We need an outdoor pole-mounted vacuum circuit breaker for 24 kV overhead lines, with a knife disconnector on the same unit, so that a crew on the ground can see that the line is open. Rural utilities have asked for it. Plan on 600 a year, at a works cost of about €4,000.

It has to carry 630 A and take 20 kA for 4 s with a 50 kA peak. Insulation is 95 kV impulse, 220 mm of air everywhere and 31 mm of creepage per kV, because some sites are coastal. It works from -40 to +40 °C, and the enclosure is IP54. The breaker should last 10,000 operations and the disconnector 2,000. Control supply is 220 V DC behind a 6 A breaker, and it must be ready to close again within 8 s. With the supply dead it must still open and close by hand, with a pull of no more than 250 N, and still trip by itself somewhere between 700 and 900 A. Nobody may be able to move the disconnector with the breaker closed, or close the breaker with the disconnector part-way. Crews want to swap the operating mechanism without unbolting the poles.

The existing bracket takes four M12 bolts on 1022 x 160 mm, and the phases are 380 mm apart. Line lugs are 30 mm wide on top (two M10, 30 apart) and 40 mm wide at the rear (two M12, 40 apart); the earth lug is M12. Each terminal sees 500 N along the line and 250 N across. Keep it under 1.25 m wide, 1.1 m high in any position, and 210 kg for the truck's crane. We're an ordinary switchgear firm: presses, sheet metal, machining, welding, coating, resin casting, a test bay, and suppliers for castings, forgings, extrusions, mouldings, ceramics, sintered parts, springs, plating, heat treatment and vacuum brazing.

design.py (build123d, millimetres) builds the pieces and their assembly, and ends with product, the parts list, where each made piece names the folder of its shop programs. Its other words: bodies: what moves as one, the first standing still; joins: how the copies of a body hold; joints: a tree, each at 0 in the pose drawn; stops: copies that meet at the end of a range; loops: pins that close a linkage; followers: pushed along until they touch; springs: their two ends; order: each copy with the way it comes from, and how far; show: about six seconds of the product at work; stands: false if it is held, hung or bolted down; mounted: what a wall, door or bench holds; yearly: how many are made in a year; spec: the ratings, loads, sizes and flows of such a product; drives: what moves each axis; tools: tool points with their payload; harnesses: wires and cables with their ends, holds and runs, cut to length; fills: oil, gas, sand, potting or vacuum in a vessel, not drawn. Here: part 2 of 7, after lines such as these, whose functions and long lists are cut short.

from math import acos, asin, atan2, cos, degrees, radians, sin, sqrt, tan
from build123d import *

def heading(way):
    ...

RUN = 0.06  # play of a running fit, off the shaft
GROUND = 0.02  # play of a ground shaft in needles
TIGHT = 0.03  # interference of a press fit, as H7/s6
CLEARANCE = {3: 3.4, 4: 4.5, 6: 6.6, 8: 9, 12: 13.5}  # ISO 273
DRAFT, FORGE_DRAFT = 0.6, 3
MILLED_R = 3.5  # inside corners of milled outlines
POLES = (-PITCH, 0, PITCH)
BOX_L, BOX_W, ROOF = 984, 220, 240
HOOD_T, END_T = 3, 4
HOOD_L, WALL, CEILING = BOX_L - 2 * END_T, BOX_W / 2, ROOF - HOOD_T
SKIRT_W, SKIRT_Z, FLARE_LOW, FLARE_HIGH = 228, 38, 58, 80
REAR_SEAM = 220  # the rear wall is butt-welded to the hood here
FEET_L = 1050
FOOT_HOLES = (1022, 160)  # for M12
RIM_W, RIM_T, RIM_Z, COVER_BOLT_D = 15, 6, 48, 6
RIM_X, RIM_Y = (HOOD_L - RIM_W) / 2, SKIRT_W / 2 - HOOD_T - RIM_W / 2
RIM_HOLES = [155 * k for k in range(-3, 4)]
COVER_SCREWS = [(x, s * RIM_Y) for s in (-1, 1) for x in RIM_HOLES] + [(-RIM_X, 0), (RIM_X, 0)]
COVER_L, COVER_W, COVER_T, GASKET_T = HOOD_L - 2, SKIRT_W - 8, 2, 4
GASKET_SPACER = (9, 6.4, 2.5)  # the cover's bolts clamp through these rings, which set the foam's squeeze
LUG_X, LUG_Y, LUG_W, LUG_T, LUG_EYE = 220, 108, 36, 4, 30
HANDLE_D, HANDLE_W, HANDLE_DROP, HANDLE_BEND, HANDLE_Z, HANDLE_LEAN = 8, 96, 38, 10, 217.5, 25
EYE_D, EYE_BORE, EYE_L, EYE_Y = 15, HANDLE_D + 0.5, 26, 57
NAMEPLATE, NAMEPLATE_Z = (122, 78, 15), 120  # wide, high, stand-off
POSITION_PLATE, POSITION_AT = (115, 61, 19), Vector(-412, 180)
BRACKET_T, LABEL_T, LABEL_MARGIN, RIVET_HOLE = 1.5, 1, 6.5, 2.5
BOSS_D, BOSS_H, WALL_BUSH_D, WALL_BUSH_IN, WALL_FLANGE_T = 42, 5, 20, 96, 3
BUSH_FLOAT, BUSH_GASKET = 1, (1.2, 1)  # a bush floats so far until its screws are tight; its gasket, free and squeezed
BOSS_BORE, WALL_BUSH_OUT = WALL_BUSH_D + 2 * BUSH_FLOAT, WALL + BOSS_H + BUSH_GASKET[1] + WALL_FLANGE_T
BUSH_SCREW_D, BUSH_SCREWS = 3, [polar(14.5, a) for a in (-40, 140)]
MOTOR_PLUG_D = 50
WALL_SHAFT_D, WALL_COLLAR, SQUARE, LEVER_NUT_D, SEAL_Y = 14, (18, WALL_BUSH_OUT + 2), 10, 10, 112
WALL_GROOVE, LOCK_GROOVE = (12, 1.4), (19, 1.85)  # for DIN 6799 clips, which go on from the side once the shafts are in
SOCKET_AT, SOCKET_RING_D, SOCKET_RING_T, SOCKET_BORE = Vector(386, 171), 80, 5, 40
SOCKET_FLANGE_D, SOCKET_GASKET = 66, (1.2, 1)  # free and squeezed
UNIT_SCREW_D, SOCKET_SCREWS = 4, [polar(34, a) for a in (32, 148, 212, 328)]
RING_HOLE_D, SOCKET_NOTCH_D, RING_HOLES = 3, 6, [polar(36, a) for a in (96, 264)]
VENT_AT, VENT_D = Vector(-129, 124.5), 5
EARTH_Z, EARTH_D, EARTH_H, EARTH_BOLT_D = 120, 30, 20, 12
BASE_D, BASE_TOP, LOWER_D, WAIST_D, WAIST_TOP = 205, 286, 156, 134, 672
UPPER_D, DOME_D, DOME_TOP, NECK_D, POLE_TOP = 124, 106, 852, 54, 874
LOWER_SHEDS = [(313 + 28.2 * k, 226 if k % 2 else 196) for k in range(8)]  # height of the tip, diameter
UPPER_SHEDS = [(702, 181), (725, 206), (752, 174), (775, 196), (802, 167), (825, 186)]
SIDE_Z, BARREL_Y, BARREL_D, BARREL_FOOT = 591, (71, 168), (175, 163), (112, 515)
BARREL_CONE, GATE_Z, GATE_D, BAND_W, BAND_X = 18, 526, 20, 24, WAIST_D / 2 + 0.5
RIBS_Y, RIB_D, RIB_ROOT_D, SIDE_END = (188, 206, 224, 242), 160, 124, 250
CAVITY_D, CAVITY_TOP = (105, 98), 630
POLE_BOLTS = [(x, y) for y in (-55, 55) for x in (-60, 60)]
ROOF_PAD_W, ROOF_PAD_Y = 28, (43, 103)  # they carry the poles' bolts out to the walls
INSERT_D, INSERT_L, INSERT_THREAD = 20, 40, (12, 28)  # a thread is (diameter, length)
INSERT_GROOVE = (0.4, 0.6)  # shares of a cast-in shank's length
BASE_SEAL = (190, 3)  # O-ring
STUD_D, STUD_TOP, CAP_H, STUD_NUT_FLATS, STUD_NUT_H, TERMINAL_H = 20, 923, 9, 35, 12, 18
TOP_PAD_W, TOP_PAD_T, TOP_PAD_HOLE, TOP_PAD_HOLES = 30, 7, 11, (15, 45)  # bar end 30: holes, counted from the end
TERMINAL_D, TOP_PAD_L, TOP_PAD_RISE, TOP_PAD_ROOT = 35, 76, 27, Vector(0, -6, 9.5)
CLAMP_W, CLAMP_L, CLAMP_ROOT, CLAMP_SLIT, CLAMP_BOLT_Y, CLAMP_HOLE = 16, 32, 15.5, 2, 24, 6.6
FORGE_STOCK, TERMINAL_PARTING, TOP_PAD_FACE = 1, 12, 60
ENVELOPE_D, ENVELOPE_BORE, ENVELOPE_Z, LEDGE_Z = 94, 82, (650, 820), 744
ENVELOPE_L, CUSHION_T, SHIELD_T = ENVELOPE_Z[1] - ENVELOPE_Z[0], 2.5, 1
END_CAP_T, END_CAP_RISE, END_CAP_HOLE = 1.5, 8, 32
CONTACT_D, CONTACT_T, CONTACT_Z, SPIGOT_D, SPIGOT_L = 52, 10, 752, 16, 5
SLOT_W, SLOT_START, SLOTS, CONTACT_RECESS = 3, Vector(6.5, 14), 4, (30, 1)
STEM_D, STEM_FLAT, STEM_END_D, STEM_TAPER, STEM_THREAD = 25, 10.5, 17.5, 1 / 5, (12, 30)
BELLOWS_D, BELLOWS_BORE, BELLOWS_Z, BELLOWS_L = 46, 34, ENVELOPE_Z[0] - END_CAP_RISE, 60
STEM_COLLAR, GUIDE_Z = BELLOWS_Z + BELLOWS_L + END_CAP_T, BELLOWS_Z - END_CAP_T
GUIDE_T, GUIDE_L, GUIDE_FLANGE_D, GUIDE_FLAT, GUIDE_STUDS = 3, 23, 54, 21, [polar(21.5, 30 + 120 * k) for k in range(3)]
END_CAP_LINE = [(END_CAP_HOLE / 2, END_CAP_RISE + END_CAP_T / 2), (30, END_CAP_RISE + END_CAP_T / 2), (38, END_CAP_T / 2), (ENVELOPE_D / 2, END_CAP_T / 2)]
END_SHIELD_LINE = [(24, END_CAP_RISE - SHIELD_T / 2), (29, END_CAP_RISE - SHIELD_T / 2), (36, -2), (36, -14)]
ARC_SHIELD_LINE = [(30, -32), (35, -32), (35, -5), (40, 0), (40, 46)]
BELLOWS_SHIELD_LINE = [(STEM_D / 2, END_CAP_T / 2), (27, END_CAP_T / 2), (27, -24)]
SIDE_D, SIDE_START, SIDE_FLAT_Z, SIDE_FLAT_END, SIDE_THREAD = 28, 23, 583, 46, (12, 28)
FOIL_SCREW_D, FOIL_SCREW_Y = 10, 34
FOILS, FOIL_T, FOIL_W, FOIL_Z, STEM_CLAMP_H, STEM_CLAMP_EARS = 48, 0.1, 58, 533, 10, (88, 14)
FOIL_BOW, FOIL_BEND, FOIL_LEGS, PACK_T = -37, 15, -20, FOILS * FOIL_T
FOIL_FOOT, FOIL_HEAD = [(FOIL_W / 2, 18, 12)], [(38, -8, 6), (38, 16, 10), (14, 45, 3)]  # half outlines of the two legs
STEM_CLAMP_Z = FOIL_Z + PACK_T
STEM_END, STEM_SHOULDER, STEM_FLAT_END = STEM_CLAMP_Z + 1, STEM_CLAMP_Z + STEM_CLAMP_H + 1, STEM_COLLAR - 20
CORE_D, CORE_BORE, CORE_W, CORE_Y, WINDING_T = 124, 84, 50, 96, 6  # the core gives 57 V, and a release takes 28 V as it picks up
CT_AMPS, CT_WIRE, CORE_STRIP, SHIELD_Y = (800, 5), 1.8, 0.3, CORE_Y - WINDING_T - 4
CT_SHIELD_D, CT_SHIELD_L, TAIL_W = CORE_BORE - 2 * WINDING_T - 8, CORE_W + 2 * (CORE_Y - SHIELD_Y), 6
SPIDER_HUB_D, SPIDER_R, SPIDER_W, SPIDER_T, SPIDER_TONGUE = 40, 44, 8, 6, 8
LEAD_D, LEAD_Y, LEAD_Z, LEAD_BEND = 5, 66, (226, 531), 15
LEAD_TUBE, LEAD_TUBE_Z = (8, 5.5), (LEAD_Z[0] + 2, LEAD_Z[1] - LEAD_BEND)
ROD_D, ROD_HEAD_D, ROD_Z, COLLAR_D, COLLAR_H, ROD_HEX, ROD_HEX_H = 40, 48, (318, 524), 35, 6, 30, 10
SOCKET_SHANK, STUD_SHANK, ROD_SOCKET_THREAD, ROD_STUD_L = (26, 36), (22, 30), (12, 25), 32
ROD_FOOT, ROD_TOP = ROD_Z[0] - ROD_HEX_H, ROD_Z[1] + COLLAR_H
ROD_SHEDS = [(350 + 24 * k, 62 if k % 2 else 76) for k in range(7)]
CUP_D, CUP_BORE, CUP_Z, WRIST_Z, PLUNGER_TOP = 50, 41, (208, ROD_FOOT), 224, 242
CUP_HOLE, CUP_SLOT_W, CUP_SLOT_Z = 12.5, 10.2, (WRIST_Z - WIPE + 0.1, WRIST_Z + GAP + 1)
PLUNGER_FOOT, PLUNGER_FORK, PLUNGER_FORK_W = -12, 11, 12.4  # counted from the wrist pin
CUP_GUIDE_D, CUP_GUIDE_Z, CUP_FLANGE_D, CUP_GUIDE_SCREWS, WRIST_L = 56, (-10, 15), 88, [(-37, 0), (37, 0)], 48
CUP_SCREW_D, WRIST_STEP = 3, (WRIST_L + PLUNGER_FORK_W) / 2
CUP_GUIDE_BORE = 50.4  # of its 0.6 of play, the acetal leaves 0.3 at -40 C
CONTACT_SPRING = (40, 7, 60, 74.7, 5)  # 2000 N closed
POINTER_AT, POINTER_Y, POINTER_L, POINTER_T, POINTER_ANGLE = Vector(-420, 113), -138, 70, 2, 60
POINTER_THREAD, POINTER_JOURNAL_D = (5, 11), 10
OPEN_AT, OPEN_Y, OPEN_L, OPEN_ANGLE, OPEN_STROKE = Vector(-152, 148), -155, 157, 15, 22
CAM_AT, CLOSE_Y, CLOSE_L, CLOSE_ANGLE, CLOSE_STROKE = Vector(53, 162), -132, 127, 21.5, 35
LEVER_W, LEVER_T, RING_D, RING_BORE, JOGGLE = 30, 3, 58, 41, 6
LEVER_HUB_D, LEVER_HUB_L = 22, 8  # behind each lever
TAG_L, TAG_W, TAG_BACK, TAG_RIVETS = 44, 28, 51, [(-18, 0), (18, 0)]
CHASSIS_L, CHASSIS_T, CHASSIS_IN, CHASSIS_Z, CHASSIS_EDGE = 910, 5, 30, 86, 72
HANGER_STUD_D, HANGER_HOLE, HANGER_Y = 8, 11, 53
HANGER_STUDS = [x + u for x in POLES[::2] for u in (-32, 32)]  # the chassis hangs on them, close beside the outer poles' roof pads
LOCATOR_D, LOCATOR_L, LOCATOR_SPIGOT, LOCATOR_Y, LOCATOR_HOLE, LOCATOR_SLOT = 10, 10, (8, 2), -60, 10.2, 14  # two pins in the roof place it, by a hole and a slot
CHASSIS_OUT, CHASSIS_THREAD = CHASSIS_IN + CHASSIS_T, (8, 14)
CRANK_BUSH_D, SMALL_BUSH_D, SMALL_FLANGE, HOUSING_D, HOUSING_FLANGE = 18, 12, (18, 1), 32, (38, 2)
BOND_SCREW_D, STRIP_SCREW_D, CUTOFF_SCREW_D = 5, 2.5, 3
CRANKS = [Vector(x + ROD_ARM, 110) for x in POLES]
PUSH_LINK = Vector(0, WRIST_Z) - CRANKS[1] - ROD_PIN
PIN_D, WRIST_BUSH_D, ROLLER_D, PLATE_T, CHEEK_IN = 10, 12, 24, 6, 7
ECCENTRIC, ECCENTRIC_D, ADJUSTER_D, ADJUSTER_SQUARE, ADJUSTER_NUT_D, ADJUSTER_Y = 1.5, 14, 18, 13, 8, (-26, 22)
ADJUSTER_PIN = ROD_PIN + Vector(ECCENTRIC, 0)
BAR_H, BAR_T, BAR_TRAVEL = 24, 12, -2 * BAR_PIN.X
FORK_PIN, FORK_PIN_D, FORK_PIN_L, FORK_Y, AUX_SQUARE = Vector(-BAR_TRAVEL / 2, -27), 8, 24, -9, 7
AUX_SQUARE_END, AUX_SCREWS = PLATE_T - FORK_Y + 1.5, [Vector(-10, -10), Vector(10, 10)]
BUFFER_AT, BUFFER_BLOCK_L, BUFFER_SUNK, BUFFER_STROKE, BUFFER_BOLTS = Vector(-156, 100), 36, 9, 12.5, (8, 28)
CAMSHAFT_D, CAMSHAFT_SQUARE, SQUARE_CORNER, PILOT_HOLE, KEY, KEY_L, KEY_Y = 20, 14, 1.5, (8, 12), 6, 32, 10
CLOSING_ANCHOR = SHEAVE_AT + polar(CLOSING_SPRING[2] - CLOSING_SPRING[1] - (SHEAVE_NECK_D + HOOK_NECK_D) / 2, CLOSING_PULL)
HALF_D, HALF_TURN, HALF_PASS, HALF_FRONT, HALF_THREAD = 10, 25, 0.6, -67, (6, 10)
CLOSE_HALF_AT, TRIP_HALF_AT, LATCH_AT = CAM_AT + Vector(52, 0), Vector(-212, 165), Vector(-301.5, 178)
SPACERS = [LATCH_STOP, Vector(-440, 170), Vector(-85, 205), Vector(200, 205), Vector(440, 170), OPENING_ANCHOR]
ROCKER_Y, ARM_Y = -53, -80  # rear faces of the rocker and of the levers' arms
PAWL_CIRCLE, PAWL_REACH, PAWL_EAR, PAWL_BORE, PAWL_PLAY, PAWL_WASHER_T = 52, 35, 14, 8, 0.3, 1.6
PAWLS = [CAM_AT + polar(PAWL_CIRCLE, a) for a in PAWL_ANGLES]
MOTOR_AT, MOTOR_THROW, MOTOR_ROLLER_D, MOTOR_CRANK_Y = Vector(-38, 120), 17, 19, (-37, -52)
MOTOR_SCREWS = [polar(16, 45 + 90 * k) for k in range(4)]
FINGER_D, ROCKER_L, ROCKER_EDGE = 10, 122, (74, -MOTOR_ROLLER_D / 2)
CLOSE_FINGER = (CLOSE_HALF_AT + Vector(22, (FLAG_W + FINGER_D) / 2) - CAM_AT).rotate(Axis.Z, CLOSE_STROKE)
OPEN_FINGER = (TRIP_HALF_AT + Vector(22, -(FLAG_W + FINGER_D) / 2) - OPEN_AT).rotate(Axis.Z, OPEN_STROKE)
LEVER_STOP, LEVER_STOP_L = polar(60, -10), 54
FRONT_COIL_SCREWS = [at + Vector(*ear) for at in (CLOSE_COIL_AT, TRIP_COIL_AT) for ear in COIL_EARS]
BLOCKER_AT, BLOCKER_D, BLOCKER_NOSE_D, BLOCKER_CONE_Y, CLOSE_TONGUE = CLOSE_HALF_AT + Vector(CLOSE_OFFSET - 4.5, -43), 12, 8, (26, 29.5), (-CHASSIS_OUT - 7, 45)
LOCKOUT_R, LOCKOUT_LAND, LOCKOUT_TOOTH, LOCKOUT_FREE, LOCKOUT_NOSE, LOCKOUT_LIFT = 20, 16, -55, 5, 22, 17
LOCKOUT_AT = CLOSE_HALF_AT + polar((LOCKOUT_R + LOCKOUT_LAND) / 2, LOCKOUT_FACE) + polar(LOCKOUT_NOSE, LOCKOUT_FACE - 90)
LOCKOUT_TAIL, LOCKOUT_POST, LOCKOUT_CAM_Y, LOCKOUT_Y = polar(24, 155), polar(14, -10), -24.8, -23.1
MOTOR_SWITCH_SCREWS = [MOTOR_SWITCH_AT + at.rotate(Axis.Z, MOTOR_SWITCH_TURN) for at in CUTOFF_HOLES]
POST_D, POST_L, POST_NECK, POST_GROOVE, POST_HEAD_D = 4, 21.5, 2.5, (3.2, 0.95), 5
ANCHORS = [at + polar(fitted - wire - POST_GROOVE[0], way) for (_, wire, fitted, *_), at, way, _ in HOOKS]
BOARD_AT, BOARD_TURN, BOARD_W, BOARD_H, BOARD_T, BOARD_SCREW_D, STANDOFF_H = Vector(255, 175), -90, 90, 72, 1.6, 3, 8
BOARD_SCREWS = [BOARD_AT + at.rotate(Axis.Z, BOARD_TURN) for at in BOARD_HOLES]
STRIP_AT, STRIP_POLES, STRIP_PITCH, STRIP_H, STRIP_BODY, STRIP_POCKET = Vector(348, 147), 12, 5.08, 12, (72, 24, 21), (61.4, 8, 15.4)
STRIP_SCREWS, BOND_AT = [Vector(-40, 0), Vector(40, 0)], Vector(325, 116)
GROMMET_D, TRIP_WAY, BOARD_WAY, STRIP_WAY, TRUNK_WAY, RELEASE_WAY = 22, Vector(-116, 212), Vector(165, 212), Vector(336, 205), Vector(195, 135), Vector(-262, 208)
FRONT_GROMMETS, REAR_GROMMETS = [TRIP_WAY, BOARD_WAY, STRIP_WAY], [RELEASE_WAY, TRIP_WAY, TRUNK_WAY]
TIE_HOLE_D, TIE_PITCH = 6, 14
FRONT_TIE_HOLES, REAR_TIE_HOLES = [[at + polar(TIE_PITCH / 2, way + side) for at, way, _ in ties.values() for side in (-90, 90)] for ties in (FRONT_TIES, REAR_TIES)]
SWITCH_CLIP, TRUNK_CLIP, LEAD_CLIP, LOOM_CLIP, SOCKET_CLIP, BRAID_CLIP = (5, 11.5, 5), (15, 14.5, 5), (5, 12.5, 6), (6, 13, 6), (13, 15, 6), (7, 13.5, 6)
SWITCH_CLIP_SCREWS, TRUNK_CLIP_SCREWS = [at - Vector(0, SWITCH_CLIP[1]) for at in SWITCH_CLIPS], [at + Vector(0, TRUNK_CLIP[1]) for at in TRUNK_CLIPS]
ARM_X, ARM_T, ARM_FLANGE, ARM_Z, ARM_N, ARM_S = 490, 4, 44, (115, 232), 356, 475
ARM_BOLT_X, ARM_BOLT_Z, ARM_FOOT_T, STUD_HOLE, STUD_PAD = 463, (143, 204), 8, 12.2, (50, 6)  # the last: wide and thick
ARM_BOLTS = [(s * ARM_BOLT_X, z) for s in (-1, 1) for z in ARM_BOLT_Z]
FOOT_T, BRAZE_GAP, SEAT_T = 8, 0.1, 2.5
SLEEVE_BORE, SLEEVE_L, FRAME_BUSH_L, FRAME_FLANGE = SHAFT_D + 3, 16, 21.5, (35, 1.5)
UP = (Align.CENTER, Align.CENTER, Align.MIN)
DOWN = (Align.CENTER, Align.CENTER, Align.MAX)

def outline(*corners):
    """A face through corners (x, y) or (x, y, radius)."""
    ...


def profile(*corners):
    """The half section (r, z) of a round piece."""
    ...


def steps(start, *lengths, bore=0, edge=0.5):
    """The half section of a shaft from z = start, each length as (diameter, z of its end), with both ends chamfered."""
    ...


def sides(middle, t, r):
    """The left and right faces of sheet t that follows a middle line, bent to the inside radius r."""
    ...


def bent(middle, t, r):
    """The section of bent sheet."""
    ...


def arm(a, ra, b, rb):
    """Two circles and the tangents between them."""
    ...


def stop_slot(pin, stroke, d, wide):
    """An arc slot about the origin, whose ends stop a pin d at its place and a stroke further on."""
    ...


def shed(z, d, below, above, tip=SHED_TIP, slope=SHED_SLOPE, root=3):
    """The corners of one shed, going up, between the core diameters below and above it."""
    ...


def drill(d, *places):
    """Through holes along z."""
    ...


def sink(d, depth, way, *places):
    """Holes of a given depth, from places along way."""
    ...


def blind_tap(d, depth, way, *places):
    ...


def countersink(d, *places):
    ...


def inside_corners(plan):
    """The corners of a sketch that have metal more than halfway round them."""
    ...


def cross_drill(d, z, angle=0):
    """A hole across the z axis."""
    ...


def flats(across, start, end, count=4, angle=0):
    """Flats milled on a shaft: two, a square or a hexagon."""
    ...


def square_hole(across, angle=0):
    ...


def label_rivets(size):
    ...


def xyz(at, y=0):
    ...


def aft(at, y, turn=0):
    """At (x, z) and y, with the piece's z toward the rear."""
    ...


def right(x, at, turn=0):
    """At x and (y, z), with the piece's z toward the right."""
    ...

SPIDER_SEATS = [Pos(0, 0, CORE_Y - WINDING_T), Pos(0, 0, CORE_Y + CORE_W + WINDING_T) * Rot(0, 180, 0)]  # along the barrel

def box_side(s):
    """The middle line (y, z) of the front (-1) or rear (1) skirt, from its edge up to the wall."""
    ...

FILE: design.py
def make_rear_wall():
    with BuildPart() as wall:
        extrude(Plane.YZ * bent([*box_side(1), (WALL - HOOD_T / 2, REAR_SEAM)], HOOD_T, HOOD_T), HOOD_L / 2, both=True)
        sink(SLEEVE_BORE + 0.4, HOOD_T, (0, -1, 0), xyz(CRANKS[2], WALL))
        sink(MOTOR_PLUG_D, HOOD_T, (0, -1, 0), xyz(MOTOR_AT, WALL))  # the motor is changed through here
        sink(BLOCKER_D + 6, HOOD_T, (0, -1, 0), xyz(BLOCKER_AT, WALL))
        sink(STUD_HOLE, HOOD_T, (0, -1, 0), *[(x, WALL, z) for x, z in ARM_BOLTS])
    return wall.part


def make_end_plate():
    side = [(SKIRT_W / 2, SKIRT_Z), (SKIRT_W / 2, FLARE_LOW), (WALL, FLARE_HIGH), (WALL, ROOF, 2 * HOOD_T)]
    with BuildPart() as plate:
        extrude(Plane.YZ * outline(*side, *[(-y, *rest) for y, *rest in side[::-1]]), END_T)
        extrude(Plane.XZ * bent([(END_T / 2, SKIRT_Z), (END_T / 2, END_T / 2), ((FEET_L - HOOD_L) / 2, END_T / 2)], END_T, END_T), SKIRT_W / 2, both=True)
        drill(13, *[((FOOT_HOLES[0] - HOOD_L) / 2, s * FOOT_HOLES[1] / 2) for s in (-1, 1)])
    return plate.part


def make_long_rim():
    with BuildPart() as bar:
        Box(HOOD_L, RIM_W, RIM_T, align=UP)
        drill(COVER_BOLT_D, *[(x, 0) for x in RIM_HOLES])
    return bar.part


def make_short_rim():
    with BuildPart() as bar:
        Box(RIM_W, 2 * RIM_Y - RIM_W, RIM_T, align=UP)
        drill(COVER_BOLT_D, (0, 0))
    return bar.part


def make_cover():
    with BuildPart() as cover:
        with BuildSketch():
            RectangleRounded(COVER_L, COVER_W, 4)
        extrude(amount=COVER_T)
        drill(CLEARANCE[COVER_BOLT_D], *COVER_SCREWS)
        drill(VENT_D, (0, 0))  # the drain
    return cover.part


def make_cover_gasket():
    with BuildPart() as gasket:
        with BuildSketch():
            RectangleRounded(COVER_L, COVER_W, 4)
            RectangleRounded(2 * RIM_X - RIM_W, 2 * RIM_Y - RIM_W, 4, mode=Mode.SUBTRACT)
        extrude(amount=GASKET_T)
        drill(GASKET_SPACER[0], *COVER_SCREWS)
    return gasket.part


def make_gasket_spacer():
    return ring(*GASKET_SPACER, 0.2)


def make_roof_pad():
    with BuildPart() as pad:
        with BuildSketch(), Locations((0, sum(ROOF_PAD_Y) / 2)):
            RectangleRounded(ROOF_PAD_W, ROOF_PAD_Y[1] - ROOF_PAD_Y[0], 3)
        extrude(amount=CHASSIS_T)
        drill(CLEARANCE[12], (0, POLE_BOLTS[-1][1]))
    return pad.part


def make_locating_pin():
    """It is plug-welded into the roof from above, and the weld is ground flush."""
    (spigot, high), r = LOCATOR_SPIGOT, LOCATOR_D / 2
    with BuildPart() as pin:
        revolve(profile((0, -LOCATOR_L), (r - 1.5, -LOCATOR_L), (r, -CHASSIS_T - 1), (r, 0), (spigot / 2 - 0.05, 0), (spigot / 2 - 0.05, high), (0, high)))
    return pin.part


def make_stud_pad():
    """It carries the disconnector's studs out to the end plate."""
    wide, thick = STUD_PAD
    with BuildPart() as pad:
        with Locations((HOOD_L / 2 - ARM_BOLT_X, ARM_Z[0])):
            Box(wide, REAR_SEAM - 2 - ARM_Z[0], thick, align=(Align.MAX, Align.MIN, Align.MIN))
        drill(STUD_HOLE, *[(0, z) for z in ARM_BOLT_Z])
    return pad.part


def make_lifting_lug():
    with BuildPart() as lug:
        extrude(Plane.YZ * bent([(LUG_T / 2, LUG_EYE), (LUG_T / 2, LUG_T / 2), (32, LUG_T / 2)], LUG_T, LUG_T), LUG_W / 2, both=True)
        with Locations(aft(Vector(0, LUG_EYE), 0)):
            Cylinder(LUG_W / 2, LUG_T, align=UP)
            Hole(10)
    return lug.part


def make_handle():
    end, leg = EYE_Y + EYE_L, HANDLE_W / 2
    with BuildPart() as handle:
        with BuildLine():
            FilletPolyline((0, -end, 0), (0, -leg, 0), (0, -leg, -HANDLE_DROP), (0, leg, -HANDLE_DROP), (0, leg, 0), (0, end, 0), radius=HANDLE_BEND)
        with BuildSketch(Plane.XZ.offset(end)):
            Circle(HANDLE_D / 2)
        sweep()
    return handle.part


def ring(d, bore, length, edge=0.0):
    """A plain sleeve, washer or disc standing on z = 0."""
    with BuildPart() as sleeve:
        revolve(steps(0, (d, length), bore=bore, edge=edge))
    return sleeve.part


def make_handle_eye():
    return ring(EYE_D, EYE_BORE, EYE_L)


def label_bracket(size):
    wide, high, off = size
    x, z = (wide - BRACKET_T) / 2, off - BRACKET_T / 2
    with BuildPart() as bracket:
        extrude(Plane.XZ * bent([(-x, 0), (-x, z), (x, z), (x, 0)], BRACKET_T, BRACKET_T), high / 2, both=True)
        drill(RIVET_HOLE, *label_rivets(size))
    return bracket.part


def label(wide, high, rivets):
    with BuildPart() as plate:
        with BuildSketch():
            RectangleRounded(wide, high, 1.5)
        extrude(amount=LABEL_T)
        drill(RIVET_HOLE, *rivets)
    return plate.part


def make_nameplate_bracket():
    return label_bracket(NAMEPLATE)


def make_position_bracket():
    return label_bracket(POSITION_PLATE)


def make_nameplate():
    return label(*NAMEPLATE[:2], label_rivets(NAMEPLATE))


def make_position_plate():
    return label(*POSITION_PLATE[:2], label_rivets(POSITION_PLATE))


def make_lever_tag():
    return label(TAG_L, TAG_W, TAG_RIVETS)


def make_wall_boss():
    with BuildPart() as boss:
        revolve(steps(0, (BOSS_D, BOSS_H), bore=BOSS_BORE))
        drill(BUSH_SCREW_D, *BUSH_SCREWS)
    return boss.part


def make_wall_bush():
    """It finds its place on the shaft, and is then screwed down."""
    with BuildPart() as bush:
        revolve(steps(WALL_BUSH_IN - WALL_BUSH_OUT, (WALL_BUSH_D, -WALL_FLANGE_T), (BOSS_D - 3, 0), bore=WALL_SHAFT_D))
        drill(BUSH_SCREW_D + 2 * BUSH_FLOAT, *BUSH_SCREWS)
    return bush.part


def make_bush_gasket():
    with BuildPart() as gasket:
        add(ring(BOSS_D - 3, BOSS_BORE - 1, BUSH_GASKET[0]))
        drill(BUSH_SCREW_D + 0.2, *BUSH_SCREWS)
    return gasket.part


def make_socket_ring():
    with BuildPart() as flange:
        revolve(steps(0, (SOCKET_RING_D, SOCKET_RING_T), bore=SOCKET_BORE, edge=0))
        drill(UNIT_SCREW_D, *SOCKET_SCREWS)
        drill(RING_HOLE_D, *RING_HOLES)
    return flange.part


def socket_flange():
    with BuildSketch() as plan:
        Circle(SOCKET_FLANGE_D / 2)
        with Locations(*SOCKET_SCREWS):
            Circle(5)
            Circle(CLEARANCE[UNIT_SCREW_D] / 2, mode=Mode.SUBTRACT)
    return plan.sketch


def make_socket_gasket():
    with BuildPart() as gasket:
        extrude(socket_flange(), SOCKET_GASKET[0])
        drill(SOCKET_BORE, (0, 0))
    return gasket.part


def make_earth_boss():
    return ring(EARTH_D, EARTH_BOLT_D, EARTH_H, 0.5)


def ring_lever(length, joggle):
    middle = LEVER_T / 2
    line = [(0, middle), (22, middle), (32, middle + joggle), (length, middle + joggle)] if joggle else [(0, middle), (length, middle)]
    with BuildPart() as lever:
        extrude(Plane.XZ * bent(line, LEVER_T, 4), LEVER_W / 2, both=True)
        Cylinder(LEVER_W / 2, LEVER_T, align=UP)
        with Locations((length, 0, joggle)):
            Cylinder(RING_D / 2, LEVER_T, align=UP)
            Hole(RING_BORE / 2)
        square_hole(SQUARE + 0.1)
        drill(RIVET_HOLE, *[(length - TAG_BACK + x, y) for x, y in TAG_RIVETS])
    return lever.part


def make_opening_lever():
    return ring_lever(OPEN_L, 0)


def make_closing_lever():
    return ring_lever(CLOSE_L, JOGGLE)


def make_lever_hub():
    with BuildPart() as hub:
        Cylinder(LEVER_HUB_D / 2, LEVER_HUB_L, align=UP)
        square_hole(SQUARE + 0.1)
    return hub.part


def make_pointer():
    with BuildPart() as pointer:
        with BuildSketch():
            add(arm((0, 0), 14, (POINTER_L - 16, 0), 3.5))
            add(outline((POINTER_L - 16, -7), (POINTER_L + 1, 0, 0.8), (POINTER_L - 16, 7)))
        extrude(amount=POINTER_T)
        square_hole(SQUARE + 0.1)
    return pointer.part


def wall_journal(shoulder):
    """A shaft's lengths through a wall bush, z counted outward from the box's middle: circlip groove, O-ring groove, collar."""
    d = WALL_SHAFT_D - RUN
    return [(d, WALL_BUSH_IN - 0.1 - WALL_GROOVE[1]), (WALL_GROOVE[0], WALL_BUSH_IN - 0.1), (d, SEAL_Y - 1.4), (10.8, SEAL_Y + 1.4), (d, WALL_BUSH_OUT + 0.1), WALL_COLLAR, (16, shoulder)]


def lever_shaft(start, shoulder, lever_angle):
    pilot = [(PILOT_HOLE[0] - 0.2, -ARM_Y - 0.85), (6, -ARM_Y)]  # with a groove for the arm's clip
    with BuildPart() as shaft:
        revolve(steps(start, *pilot, *wall_journal(shoulder - LEVER_HUB_L), (WALL_SHAFT_D - RUN, shoulder + LEVER_T - 0.2), (LEVER_NUT_D, shoulder + LEVER_T + 12)))
        flats(SQUARE, -ARM_Y, PLATE_T - ARM_Y)
        flats(SQUARE, shoulder - LEVER_HUB_L, shoulder + LEVER_T - 0.2, angle=lever_angle)
    return shaft.part


def make_opening_shaft():
    return lever_shaft(CHASSIS_IN - 1, -OPEN_Y, OPEN_ANGLE)


def make_closing_shaft():
    return lever_shaft(-ARM_Y - 13, -CLOSE_Y, CLOSE_ANGLE)


def make_pointer_shaft():
    end = POINTER_T - POINTER_Y - 0.2
    with BuildPart() as shaft:
        revolve(steps(-10, (POINTER_JOURNAL_D - RUN, CHASSIS_OUT + 5), *wall_journal(-POINTER_Y), (WALL_SHAFT_D - RUN, end)))
        flats(AUX_SQUARE, -10, AUX_SQUARE_END, angle=heading(FORK_PIN))
        flats(SQUARE, -POINTER_Y, end, angle=POINTER_ANGLE)
        blind_tap(*POINTER_THREAD, (0, 0, -1), (0, 0, end))
    return shaft.part


# ---- Pole
def spun(middle, t):
    """A round piece of sheet."""
    with BuildPart() as shell:
        revolve(Plane.XZ * bent(middle, t, 2 * t))
    return shell.part


def insert_lengths(d, length, start=0):
    """A cast-in shank: its groove and its knurl key it in the resin."""
    return [(d, start + INSERT_GROOVE[0] * length), (d - 3, start + INSERT_GROOVE[1] * length), (d, start + length)]


def side_lengths():
    return [(SIDE_D, 190), (SIDE_D - 3, 200), (SIDE_D, SIDE_END)]


def winding_section():
    r0, r1, z0, z1 = CORE_BORE / 2 - WINDING_T, CORE_D / 2 + WINDING_T, -WINDING_T, CORE_W + WINDING_T
    return profile((r0, z0, 4), (r1, z0, 4), (r1, z1, 4), (r0, z1, 4))


def barrel():
    """The current transformer's barrel, about z."""
    ribs = [c for y in RIBS_Y for c in shed(y, RIB_D, RIB_ROOT_D, RIB_ROOT_D, tip=6, slope=4)]
    with BuildPart() as body:
        revolve(profile((0, BARREL_Y[0] - BARREL_CONE), (20, BARREL_Y[0] - BARREL_CONE), (BARREL_D[0] / 2, BARREL_Y[0], 3), (BARREL_D[1] / 2, BARREL_Y[1] + 2, 3), (RIB_ROOT_D / 2, BARREL_Y[1] + 3, 3), *ribs[:-1], (30, SIDE_END - 2), (0, SIDE_END - 2)))
    return body.part

def make_pole_body():
    lower = [c for z, d in LOWER_SHEDS[:-1] for c in shed(z, d, LOWER_D, LOWER_D)] + shed(*LOWER_SHEDS[-1], LOWER_D, WAIST_D)
    upper = [c for z, d in UPPER_SHEDS[:-1] for c in shed(z, d, UPPER_D, UPPER_D)] + shed(*UPPER_SHEDS[-1], UPPER_D, DOME_D, root=2)
    cap, side = sides(END_CAP_LINE, END_CAP_T, 2 * END_CAP_T)[0], aft(Vector(0, SIDE_Z), 0)
    foot, seal, band, rib = BARREL_FOOT[0] / 2, sum(BASE_SEAL) / 2, BAND_W / 2, SIDE_D / 2 + 4
    with BuildPart() as pole:
        revolve(profile((0, ROOF), (BASE_D / 2, ROOF), (BASE_D / 2, BASE_TOP, 8), (LOWER_D / 2, BASE_TOP + 1, 3), *lower, (WAIST_D / 2, WAIST_TOP, 3), (UPPER_D / 2, WAIST_TOP + 1, 1.5), *upper,
                        (DOME_D / 2, DOME_TOP - 2, 14), (NECK_D / 2, DOME_TOP, 5), (NECK_D / 2, POLE_TOP), (0, POLE_TOP)))
        add(side * barrel())
        extrude(Plane.XZ.offset(-BARREL_Y[0] - 3) * outline((-foot, BARREL_FOOT[1], 3), (foot, BARREL_FOOT[1], 3), (foot + 12, SIDE_Z - 30), (-foot - 12, SIDE_Z - 30)), BARREL_Y[0] - BARREL_Y[1] + 12)
        with Locations((0, BARREL_Y[0] - 7, BARREL_FOOT[1])):
            Box(54, 24, WAIST_TOP - 5 - BARREL_FOOT[1], align=UP)  # web between pole and barrel
        extrude(Plane.XY.offset(LOWER_SHEDS[-1][0]) * outline((BAND_X - 5, -band - 3), (BAND_X, -band, 2), (BAND_X, band, 2), (BAND_X - 5, band + 3)),
                WAIST_TOP - 3.5 - LOWER_SHEDS[-1][0])  # a flat band up the waist
        revolve(right(0, Vector(0, GATE_Z)) * steps(BAND_X - 5, (GATE_D, BAND_X + 1), edge=0.5), Axis((0, 0, GATE_Z), (1, 0, 0)))  # what is left of the gate
        # The cavity, and the room of the interrupter above it
        revolve(profile((0, ROOF), (CAVITY_D[0] / 2, ROOF), (CAVITY_D[1] / 2, CAVITY_TOP, 8), (GUIDE_FLANGE_D / 2 + 3, CAVITY_TOP, 2), (GUIDE_FLANGE_D / 2 + 1, GUIDE_Z), *[(r, ENVELOPE_Z[0] - z, k) for r, z, k in cap[1:]],
                        *[(r, ENVELOPE_Z[1] + z, k) for r, z, k in cap[::-1]], (END_CAP_HOLE / 2, POLE_TOP), (0, POLE_TOP)), mode=Mode.SUBTRACT)
        revolve(profile((seal - 2, ROOF), (seal + 2, ROOF), (seal + 2, ROOF + 2.3), (seal - 2, ROOF + 2.3)), mode=Mode.SUBTRACT)
        # A rib fills the cavity over the side conductor, so that the core can be drawn
        extrude(Plane.XZ.offset(-SIDE_START) * outline((-rib, SIDE_Z), (rib, SIDE_Z), (rib + 1, GUIDE_Z), (-rib - 1, GUIDE_Z)), SIDE_START - CAVITY_D[0] / 2)
        # The rooms of the other inserts
        along = Axis((0, 0, SIDE_Z), (0, 1, 0))
        revolve(side * steps(SIDE_START, *side_lengths(), edge=0), along, mode=Mode.SUBTRACT)
        revolve(side * Pos(0, 0, CORE_Y) * winding_section(), along, mode=Mode.SUBTRACT)
        add(Pos(0, 0, ENVELOPE_Z[0]) * make_cushion(), mode=Mode.SUBTRACT)
        for insert in (make_ct_shield(), shield_tail(sunk=0.3)):
            add(side * Pos(0, 0, SHIELD_Y) * insert, mode=Mode.SUBTRACT)
        for seat in SPIDER_SEATS:
            add(side * seat * ct_spider(SIDE_D), mode=Mode.SUBTRACT)
        add(make_ct_lead(), mode=Mode.SUBTRACT)
        sink(LEAD_TUBE[0], LEAD_TUBE_Z[1] - ROOF, (0, 0, 1), (0, LEAD_Y, ROOF))
        for x, y in POLE_BOLTS:
            revolve(Pos(x, y, ROOF) * steps(0, *insert_lengths(INSERT_D, INSERT_L), edge=0), Axis((x, y, 0), (0, 0, 1)), mode=Mode.SUBTRACT)
    return pole.part


def make_base_insert():
    with BuildPart() as insert:
        revolve(steps(0, *insert_lengths(INSERT_D, INSERT_L), edge=0))
        blind_tap(*INSERT_THREAD, (0, 0, 1), (0, 0, 0))
    return insert.part


def shield_seat():
    """The cone (r, z) of the envelope's ledge, to which the arc shield is brazed."""
    (r, z, _), ledge = sides(ARC_SHIELD_LINE, SHIELD_T, 0)[1][2], LEDGE_Z - ENVELOPE_Z[0]
    return [(radius, ledge + z + radius - r) for radius in (r + 0.5, ENVELOPE_BORE / 2)]


def envelope(stock=0):
    """stock is what grinding takes off the three faces that are brazed."""
    out, bore, top = ENVELOPE_D / 2, ENVELOPE_BORE / 2, ENVELOPE_L + stock
    (tip, low), (_, high) = shield_seat()
    with BuildPart() as tube:
        revolve(profile((bore, -stock), (out, -stock), (out, top), (bore, top), (bore, high + stock), (tip, low + stock), (tip, low - 4, 1.5), (bore, low - 9, 2)))
    return tube.part


def make_envelope():
    return envelope()


def make_cushion():
    """It takes up the resin's shrinkage round the ceramic."""
    return ring(ENVELOPE_D + 2 * CUSHION_T, ENVELOPE_D, ENVELOPE_L)


def make_end_cap():
    return spun(END_CAP_LINE, END_CAP_T)


def make_end_shield():
    """It keeps the field off the seam between cap and ceramic."""
    return spun(END_SHIELD_LINE, SHIELD_T)


def make_arc_shield():
    return spun(ARC_SHIELD_LINE, SHIELD_T)


def make_bellows_shield():
    return spun(BELLOWS_SHIELD_LINE, END_CAP_T)


def make_bellows():
    return ring(BELLOWS_D, BELLOWS_BORE, BELLOWS_L)


def contact_slots():
    """Skew slots that drive the arc round."""
    with BuildSketch() as slots:
        with PolarLocations(0, SLOTS), Locations(SLOT_START + Vector(CONTACT_D / 4, 0)):
            SlotCenterToCenter(CONTACT_D / 2, SLOT_W)
    return slots.sketch


def make_fixed_contact():
    r = CONTACT_D / 2
    with BuildPart() as contact:
        revolve(profile((0, 0), (r, 0, 3), (r, CONTACT_T, 2), (0, CONTACT_T)))
        sink(SPIGOT_D, SPIGOT_L, (0, 0, -1), (0, 0, CONTACT_T))
        sink(*CONTACT_RECESS, (0, 0, 1), (0, 0, 0))  # the arc strikes on the petals
        extrude(contact_slots(), CONTACT_T, mode=Mode.SUBTRACT)
    return contact.part


def make_moving_contact():
    """The other hand: face to face the petals lie over each other, and the current makes a loop through the arc."""
    with BuildPart() as contact:
        add(make_fixed_contact())
        mirror(about=Plane.XZ, mode=Mode.REPLACE)
    return contact.part


def make_fixed_stem():
    back, cap = CONTACT_Z + CONTACT_T, ENVELOPE_Z[1] + END_CAP_RISE
    with BuildPart() as stem:
        revolve(steps(back - SPIGOT_L + BRAZE_GAP, (SPIGOT_D - RUN, back), (SIDE_D, cap - 6), (40, cap), (END_CAP_HOLE, POLE_TOP), (STUD_D, STUD_TOP), edge=1))
    return stem.part


def stem_cone(z):
    """The corner (r, z) of the cone on which stem and stem clamp meet."""
    return (STEM_END_D + STEM_TAPER * (z - STEM_END)) / 2, z


def make_moving_stem():
    back = CONTACT_Z - CONTACT_T
    with BuildPart() as stem:
        revolve(profile((0, STEM_END), stem_cone(STEM_END), stem_cone(STEM_SHOULDER), (0, STEM_SHOULDER)))
        revolve(steps(STEM_SHOULDER, (STEM_D - RUN, STEM_COLLAR), (30, STEM_COLLAR + 4), (STEM_D, back), (SPIGOT_D - RUN, back + SPIGOT_L - BRAZE_GAP)))
        flats(2 * STEM_FLAT, STEM_SHOULDER, STEM_FLAT_END, count=2)  # they keep it from turning in service
        blind_tap(*STEM_THREAD, (0, 0, 1), (0, 0, STEM_END))
    return stem.part


def moulded_spigot(r, end):
    """The corners (r, z) of a drafted spigot on a flange at z = 0, with a round relief at its root."""
    floor = -0.8 * end / abs(end)
    return [(r + 1.9, 0), (r + 1.7, floor, 0.75), (r, floor, 0.75), (r - abs(end) * tan(radians(DRAFT + 0.1)), end)]


def make_stem_guide():
    with BuildPart() as guide:
        revolve(profile((0, -GUIDE_T), (GUIDE_FLANGE_D / 2, -GUIDE_T), (GUIDE_FLANGE_D / 2, 0), *moulded_spigot(END_CAP_HOLE / 2 - 0.1, GUIDE_L), (0, GUIDE_L)))
        split(bisect_by=Plane.XZ.offset(-GUIDE_FLAT))  # it passes the side conductor
        with BuildSketch(Plane.XY.offset(-GUIDE_T)):
            Circle(STEM_D / 2 + 0.35)
            with PolarLocations(STEM_FLAT + 0.35, 2):
                Rectangle(5, STEM_D, align=(Align.MIN, Align.CENTER), mode=Mode.SUBTRACT)
        extrude(amount=GUIDE_T + GUIDE_L, taper=DRAFT, mode=Mode.SUBTRACT)
        drill(CLEARANCE[UNIT_SCREW_D], *GUIDE_STUDS)
        sink(6, 1.2, (0, 0, -1), *GUIDE_STUDS)  # room for the studs' weld flanges
    return guide.part


def stem_clamp_plan():
    with BuildSketch() as plan:
        Circle(COLLAR_D / 2)
        SlotOverall(*STEM_CLAMP_EARS)
        fillet(inside_corners(plan), MILLED_R)
    return plan.sketch


def make_stem_clamp():
    """The rod's stud, tightened to 20 N m, draws it on the stem's silvered cone; a conical washer keeps up the force.

    Meanwhile a forked tube, slid over the rod's sheds, presses it on the cone and holds it by its ears, so that no torque reaches the bellows.
    """
    top = STEM_CLAMP_Z + STEM_CLAMP_H
    with BuildPart() as clamp:
        extrude(Plane.XY.offset(STEM_CLAMP_Z) * stem_clamp_plan(), STEM_CLAMP_H)
        revolve(profile((0, STEM_CLAMP_Z), stem_cone(STEM_CLAMP_Z), stem_cone(top), (0, top)), mode=Mode.SUBTRACT)
    return clamp.part


def make_foil_link():
    """A pack of foils that are press-welded at both ends and slide on each other in between.

    It is formed at mid-stroke, so it bends 6 each way, with 9 N and 0.05 % of strain.
    """
    low, high = PACK_T / 2, SIDE_FLAT_Z - FOIL_Z - PACK_T / 2
    with BuildPart() as link:
        extrude(Plane.YZ * bent([(FOIL_LEGS, low), (FOIL_BOW + low, low), (FOIL_BOW + low, high), (FOIL_LEGS, high)], PACK_T, FOIL_BEND - PACK_T), FOIL_W / 2, both=True)
        for z, half, hole in ((low, FOIL_FOOT, STEM_THREAD[0] + 1), (high, FOIL_HEAD, STEM_D + 3)):
            side = [(FOIL_W / 2, FOIL_LEGS, 0), *half]
            with BuildSketch(Plane.XY.offset(z)):
                add(outline(*side, *[(-x, y, r) for x, y, r in side[::-1]]))
                Circle(hole / 2, mode=Mode.SUBTRACT)
            extrude(amount=PACK_T / 2, both=True)
        drill(FOIL_SCREW_D + 1, (0, FOIL_SCREW_Y))
    return link.part


def make_side_conductor():
    with BuildPart() as conductor:
        revolve(steps(SIDE_START, *side_lengths(), edge=1))
        flats(2 * (SIDE_Z - SIDE_FLAT_Z), SIDE_START, SIDE_FLAT_END, count=1, angle=90)
        cross_drill(FOIL_SCREW_D, FOIL_SCREW_Y, 90)
        blind_tap(*SIDE_THREAD, (0, 0, -1), (0, 0, SIDE_END))
    return conductor.part


def make_ct_core():
    return ring(CORE_D, CORE_BORE, CORE_W)


def make_ct_winding():
    with BuildPart() as winding:
        revolve(winding_section())
        revolve(steps(0, (CORE_D, CORE_W), bore=CORE_BORE, edge=0), mode=Mode.SUBTRACT)
        sink(3, WINDING_T, (0, 0, -1), (0, SIDE_Z - LEAD_Z[1], 0))  # the two ends come out here
    return winding.part


def make_ct_shield():
    return ring(CT_SHIELD_D, CT_SHIELD_D - 2 * SHIELD_T, CT_SHIELD_L)


def shield_tail(sunk=0):
    """It earths the shield on the lead's screen. sunk adds the solder under its foot."""
    foot, eye, middle = (CT_SHIELD_D + SHIELD_T) / 2, SIDE_Z - LEAD_Z[1], SHIELD_T / 2
    with BuildPart() as tail:
        extrude(Plane.YZ * bent([(eye, middle), (foot, middle), (foot, 12)], SHIELD_T, SHIELD_T), TAIL_W / 2, both=True)
        if sunk:
            with Locations((0, foot - sunk / 2)):
                Box(TAIL_W, SHIELD_T + sunk, 12, align=UP)
        with Locations((0, eye)):
            Cylinder(4.5, SHIELD_T, align=UP)
            Hole(LEAD_D / 2)
    return tail.part


def make_shield_tail():
    return shield_tail()


def make_ct_lead():
    with BuildPart() as lead:
        with BuildLine():
            FilletPolyline((0, LEAD_Y, LEAD_Z[0]), (0, LEAD_Y, LEAD_Z[1]), (0, CORE_Y - WINDING_T, LEAD_Z[1]), radius=LEAD_BEND)
        with BuildSketch(Plane((0, LEAD_Y, LEAD_Z[0]))):
            Circle(LEAD_D / 2)
        sweep()
    return lead.part


def make_lead_tube():
    """It stands in the mould's floor, holds the lead straight and keeps the transformer from turning. Resin fills it."""
    return ring(*LEAD_TUBE, LEAD_TUBE_Z[1] - LEAD_TUBE_Z[0])


def ct_spider(bore):
    """The winding's face lies on z = 0. Three tongues reach between shield and winding, clear of the shield's tail."""
    edge, shield, eye = SHIELD_Y - CORE_Y + WINDING_T, CT_SHIELD_D / 2, CORE_BORE / 2 - WINDING_T
    back = edge - SPIDER_T
    with BuildPart() as spider:
        revolve(profile((bore / 2, back), (SPIDER_R, back), (SPIDER_R, 0), (eye, 0), (eye, SPIDER_TONGUE), (shield, SPIDER_TONGUE), (shield, edge), (bore / 2, edge)))
        with BuildSketch(Plane.XY.offset(back)):
            Circle(SPIDER_HUB_D / 2)
            with PolarLocations(0, 3, -90):
                Rectangle(2 * SPIDER_R, SPIDER_W, align=(Align.MIN, Align.CENTER))
        extrude(amount=SPIDER_TONGUE - back, taper=DRAFT, mode=Mode.INTERSECT)
    return spider.part


def make_ct_spider():
    """Cast beforehand from the pole's own resin. Two of them hold winding and shield centred on the side conductor while the pole is cast."""
    return ct_spider(SIDE_D + 0.1)


def stud_section():
    start = ROD_Z[1] - STUD_SHANK[1]
    return steps(start, *insert_lengths(*STUD_SHANK, start), (COLLAR_D, ROD_TOP), (STEM_THREAD[0], ROD_TOP + ROD_STUD_L), edge=1)


def socket_section():
    return steps(ROD_FOOT, *insert_lengths(*SOCKET_SHANK, ROD_Z[0]), edge=1)


def make_drive_rod():
    sheds = [c for z, d in ROD_SHEDS[:-1] for c in shed(z, d, ROD_D, ROD_D, tip=3)] + shed(*ROD_SHEDS[-1], ROD_D, ROD_HEAD_D, tip=3)
    with BuildPart() as rod:
        revolve(profile((0, ROD_Z[0]), (ROD_D / 2, ROD_Z[0]), *sheds, (ROD_HEAD_D / 2, ROD_Z[1]), (0, ROD_Z[1])))
        for insert in (socket_section(), stud_section()):
            revolve(insert, mode=Mode.SUBTRACT)
    return rod.part


def make_rod_stud():
    with BuildPart() as stud:
        revolve(stud_section())
    return stud.part


def make_rod_socket():
    with BuildPart() as socket:  # a socket wrench tightens the rod by this hexagon, before the cup goes on
        revolve(socket_section())
        with BuildSketch(Plane.XY.offset(ROD_FOOT)):
            RegularPolygon(ROD_HEX / 2, 6, major_radius=False)
        extrude(amount=ROD_HEX_H)
        blind_tap(*ROD_SOCKET_THREAD, (0, 0, 1), (0, 0, ROD_FOOT))
    return socket.part


def make_spring_cup():
    with BuildPart() as cup:  # it is held square to the pole by its slots, and screwed to the rod from inside
        revolve(steps(CUP_Z[0], (CUP_D - 0.2, CUP_Z[1]), bore=CUP_HOLE, edge=1.3))
        sink(CUP_BORE, PLUNGER_TOP + CONTACT_SPRING[2] - CUP_Z[0], (0, 0, 1), (0, 0, CUP_Z[0]))
        with BuildSketch(Plane.XZ):
            add(arm((0, CUP_SLOT_Z[0]), CUP_SLOT_W / 2, (0, CUP_SLOT_Z[1]), CUP_SLOT_W / 2))  # the slot gives the wipe
        extrude(amount=CUP_D, both=True, mode=Mode.SUBTRACT)
    return cup.part


def make_spring_plunger():
    with BuildPart() as plunger:
        revolve(steps(PLUNGER_FOOT, (CUP_BORE - 0.1, PLUNGER_TOP - WRIST_Z), (25, PLUNGER_TOP - WRIST_Z + 8), edge=1))
        with Locations((0, 0, PLUNGER_FORK)):
            Box(CUP_BORE, PLUNGER_FORK_W, PLUNGER_FORK - PLUNGER_FOOT, align=DOWN, mode=Mode.SUBTRACT)
        cross_drill(PIN_D, 0, 90)
    return plunger.part


def make_wrist_pin():
    with BuildPart() as pin:  # it slips through the link's bush, and is tight in the plunger's front ear
        revolve(steps(0, (PIN_D - GROUND, WRIST_STEP), (PIN_D + TIGHT, WRIST_L)))
    return pin.part


def make_push_link():
    with BuildPart() as link:
        with BuildSketch():
            add(arm((0, 0), 6, (PUSH_LINK.length, 0), 6))
            Circle(11.5)
            with Locations((PUSH_LINK.length, 0)):
                Circle(10.5)
        extrude(amount=BAR_T)
        drill(ECCENTRIC_D, (0, 0))
        drill(WRIST_BUSH_D, (PUSH_LINK.length, 0))
    return link.part


def make_cup_guide():
    (low, high), r = CUP_GUIDE_Z, CUP_GUIDE_D / 2 - 0.2
    with BuildPart() as guide:
        revolve(profile((0, high), (r - high * tan(radians(DRAFT)), high), (r, GUIDE_T, 0.8), (CUP_FLANGE_D / 2, GUIDE_T), (CUP_FLANGE_D / 2, 0), *moulded_spigot(r, low), (0, low)))
        with BuildSketch(Plane.XY.offset(low)):
            Circle(CUP_GUIDE_BORE / 2)
        extrude(amount=high - low, taper=-DRAFT, mode=Mode.SUBTRACT)
        drill(CLEARANCE[CUP_SCREW_D], *CUP_GUIDE_SCREWS)
    return guide.part


def make_cap_washer():
    with BuildPart() as cap:
        revolve(profile((10.25, 0), (30, 0, 0.5), (30, CAP_H - 3, 1), (20, CAP_H), (10.25, CAP_H)))
    return cap.part


def make_stud_nut():
    return hexagon(STUD_NUT_FLATS, STUD_NUT_H, STUD_D)


def top_pad():
    """The middle plane of the top terminal's pad, x running out to its end."""
    return Plane(TOP_PAD_ROOT, x_dir=(0, -cos(radians(TOP_PAD_RISE)), sin(radians(TOP_PAD_RISE))), z_dir=(0, sin(radians(TOP_PAD_RISE)), cos(radians(TOP_PAD_RISE))))


def terminal_forging():
    """The dies part level round the collar, and then along the middle of the pad."""
    half = (TOP_PAD_T + FORGE_STOCK) / 2
    edge = [(TOP_PAD_W / 2 - half * tan(radians(FORGE_DRAFT + 0.5)), -half), (TOP_PAD_W / 2, 0), (TOP_PAD_W / 2 - half * tan(radians(FORGE_DRAFT + 0.5)), half)]
    middle = top_pad().offset(FORGE_STOCK / 2)
    with BuildPart() as forging:
        with BuildSketch(Plane.XY.offset(TERMINAL_PARTING)) as plan:
            Circle(TERMINAL_D / 2)
            Rectangle(CLAMP_W + 3 * FORGE_STOCK, CLAMP_L, align=(Align.CENTER, Align.MIN))
            fillet(plan.vertices().filter_by_position(Axis.Y, 10, CLAMP_L), 3)
        for end in (-FORGE_STOCK, TERMINAL_H):
            extrude(plan.sketch, end - TERMINAL_PARTING, taper=FORGE_DRAFT)
        levels = forging.edges().group_by(Axis.Z)
        fillet(levels[0] + levels[-1], 0.9 * FORGE_STOCK)
        extrude(middle * Plane.YZ.location * outline(*edge, *[(-y, -z) for y, z in edge]), TOP_PAD_L)
        fillet(forging.edges().sort_by_distance((0, -TERMINAL_D / 2, TERMINAL_PARTING))[0], 3)  # under the pad
        split(bisect_by=Plane(middle.from_local_coords((TOP_PAD_L, 0)), z_dir=(0, 1, tan(radians(FORGE_DRAFT + 1)))))
    return forging.part


def make_top_terminal():
    with BuildPart() as terminal:
        add(terminal_forging())
        split(bisect_by=Plane.XY)
        with Locations(top_pad().location * Pos(TOP_PAD_L, 0, TOP_PAD_T / 2)):
            Box(2 * TOP_PAD_FACE, 2 * TOP_PAD_W, TOP_PAD_T, align=UP, mode=Mode.SUBTRACT)  # the contact face
            with Locations(*[(-s, 0) for s in TOP_PAD_HOLES]):
                Hole(TOP_PAD_HOLE / 2, TOP_PAD_T)
        for s in (-1, 1):  # the seats of the clamp bolt and its nut
            extrude(outline((s * CLAMP_W / 2, CLAMP_ROOT), (s * CLAMP_W, CLAMP_ROOT), (s * CLAMP_W, 2 * CLAMP_L), (s * CLAMP_W / 2, 2 * CLAMP_L)), TERMINAL_H, mode=Mode.SUBTRACT)
        drill(STUD_D, (0, 0))
        Box(CLAMP_SLIT, 2 * CLAMP_L, 3 * TERMINAL_H, align=(Align.CENTER, Align.MIN, Align.CENTER), mode=Mode.SUBTRACT)
        sink(CLAMP_HOLE, 2 * CLAMP_W, (1, 0, 0), (-CLAMP_W, CLAMP_BOLT_Y, TERMINAL_H / 2))
    return terminal.part


# ---- Mechanism. Flat pieces lie as seen from the front, with their z toward the front
def chassis_plate(way):
    """What both plates share. The inner face lies on z = 0, and the flange points along way."""
    top = CEILING - CHASSIS_T / 2
    with BuildPart() as plate:
        extrude(Plane.YZ * bent([(CHASSIS_Z, way * CHASSIS_T / 2), (top, way * CHASSIS_T / 2), (top, way * (CHASSIS_EDGE - CHASSIS_IN))], CHASSIS_T, CHASSIS_T), CHASSIS_L / 2, both=True)
        sink(HANGER_HOLE, CHASSIS_T, (0, -1, 0), *[(x, CEILING, way * (HANGER_Y - CHASSIS_IN)) for x in HANGER_STUDS])
        with Locations(*[(x + u, top, way * (v - CHASSIS_IN + 2)) for x in POLES for u, v in POLE_BOLTS[2:]]):
            Box(ROOF_PAD_W + 4, CHASSIS_T, 30, mode=Mode.SUBTRACT)  # for the roof pads
        drill(CRANK_BUSH_D, *CRANKS)
        drill(HOUSING_D, CAM_AT)
        drill(SMALL_BUSH_D, CLOSE_HALF_AT, TRIP_HALF_AT)
        drill(HALF_D, LATCH_AT)
        drill(8.5, *SPACERS, *[BUFFER_AT + Vector(x, 0) for x in BUFFER_BOLTS])
        drill(20, *[at + ADJUSTER_PIN for at in CRANKS])  # the push links' pins go in here
    return plate.part

def make_front_plate():
    with BuildPart() as plate:
        add(chassis_plate(1))
        sink(LOCATOR_HOLE, CHASSIS_T, (0, -1, 0), (POLES[2], CEILING, -LOCATOR_Y - CHASSIS_IN))
        with BuildSketch(Plane.XZ.offset(-CEILING)), Locations((POLES[0], -LOCATOR_Y - CHASSIS_IN)):
            SlotOverall(LOCATOR_SLOT, LOCATOR_HOLE)
        extrude(amount=CHASSIS_T, mode=Mode.SUBTRACT)
        drill(25.1, MOTOR_AT)
        countersink(UNIT_SCREW_D, *[MOTOR_AT + at + Vector(0, 0, CHASSIS_T) for at in MOTOR_SCREWS])
        drill(SMALL_BUSH_D, POINTER_AT)
        drill(BLOCKER_NOSE_D, BLOCKER_AT)
        drill(8, OPEN_AT)
        drill(8.5, CLOSING_ANCHOR, OPEN_AT + LEVER_STOP)
        drill(POST_D, *ANCHORS[2:])
        drill(PAWL_BORE, PAWLS[2], LOCKOUT_AT)
        drill(9.5, LOCKOUT_AT + LOCKOUT_POST.rotate(Axis.Z, -LOCKOUT_LIFT / 2))  # the foot of the lock-out lever's post swings here
        drill(CUTOFF_SCREW_D, *MOTOR_SWITCH_SCREWS)
        drill(GROMMET_D, *FRONT_GROMMETS)
        drill(TIE_HOLE_D, *FRONT_TIE_HOLES)
        drill(SWITCH_CLIP[2], *SWITCH_CLIP_SCREWS)
        drill(BOARD_SCREW_D, *BOARD_SCREWS)
        drill(UNIT_SCREW_D, *FRONT_COIL_SCREWS)
        drill(STRIP_SCREW_D, *[STRIP_AT + at for at in STRIP_SCREWS])
        with BuildSketch():  # the closing lever's finger stops in its slot, the opening lever's runs clear
            for at, finger, stroke, d in ((CAM_AT, CLOSE_FINGER, CLOSE_STROKE, FINGER_D), (OPEN_AT, OPEN_FINGER, OPEN_STROKE, FINGER_D + 2)):
                add(Pos(at) * stop_slot(finger.rotate(Axis.Z, -stroke), stroke, d, FINGER_D + 1.5))
        extrude(amount=CHASSIS_T, mode=Mode.SUBTRACT)
    return plate.part
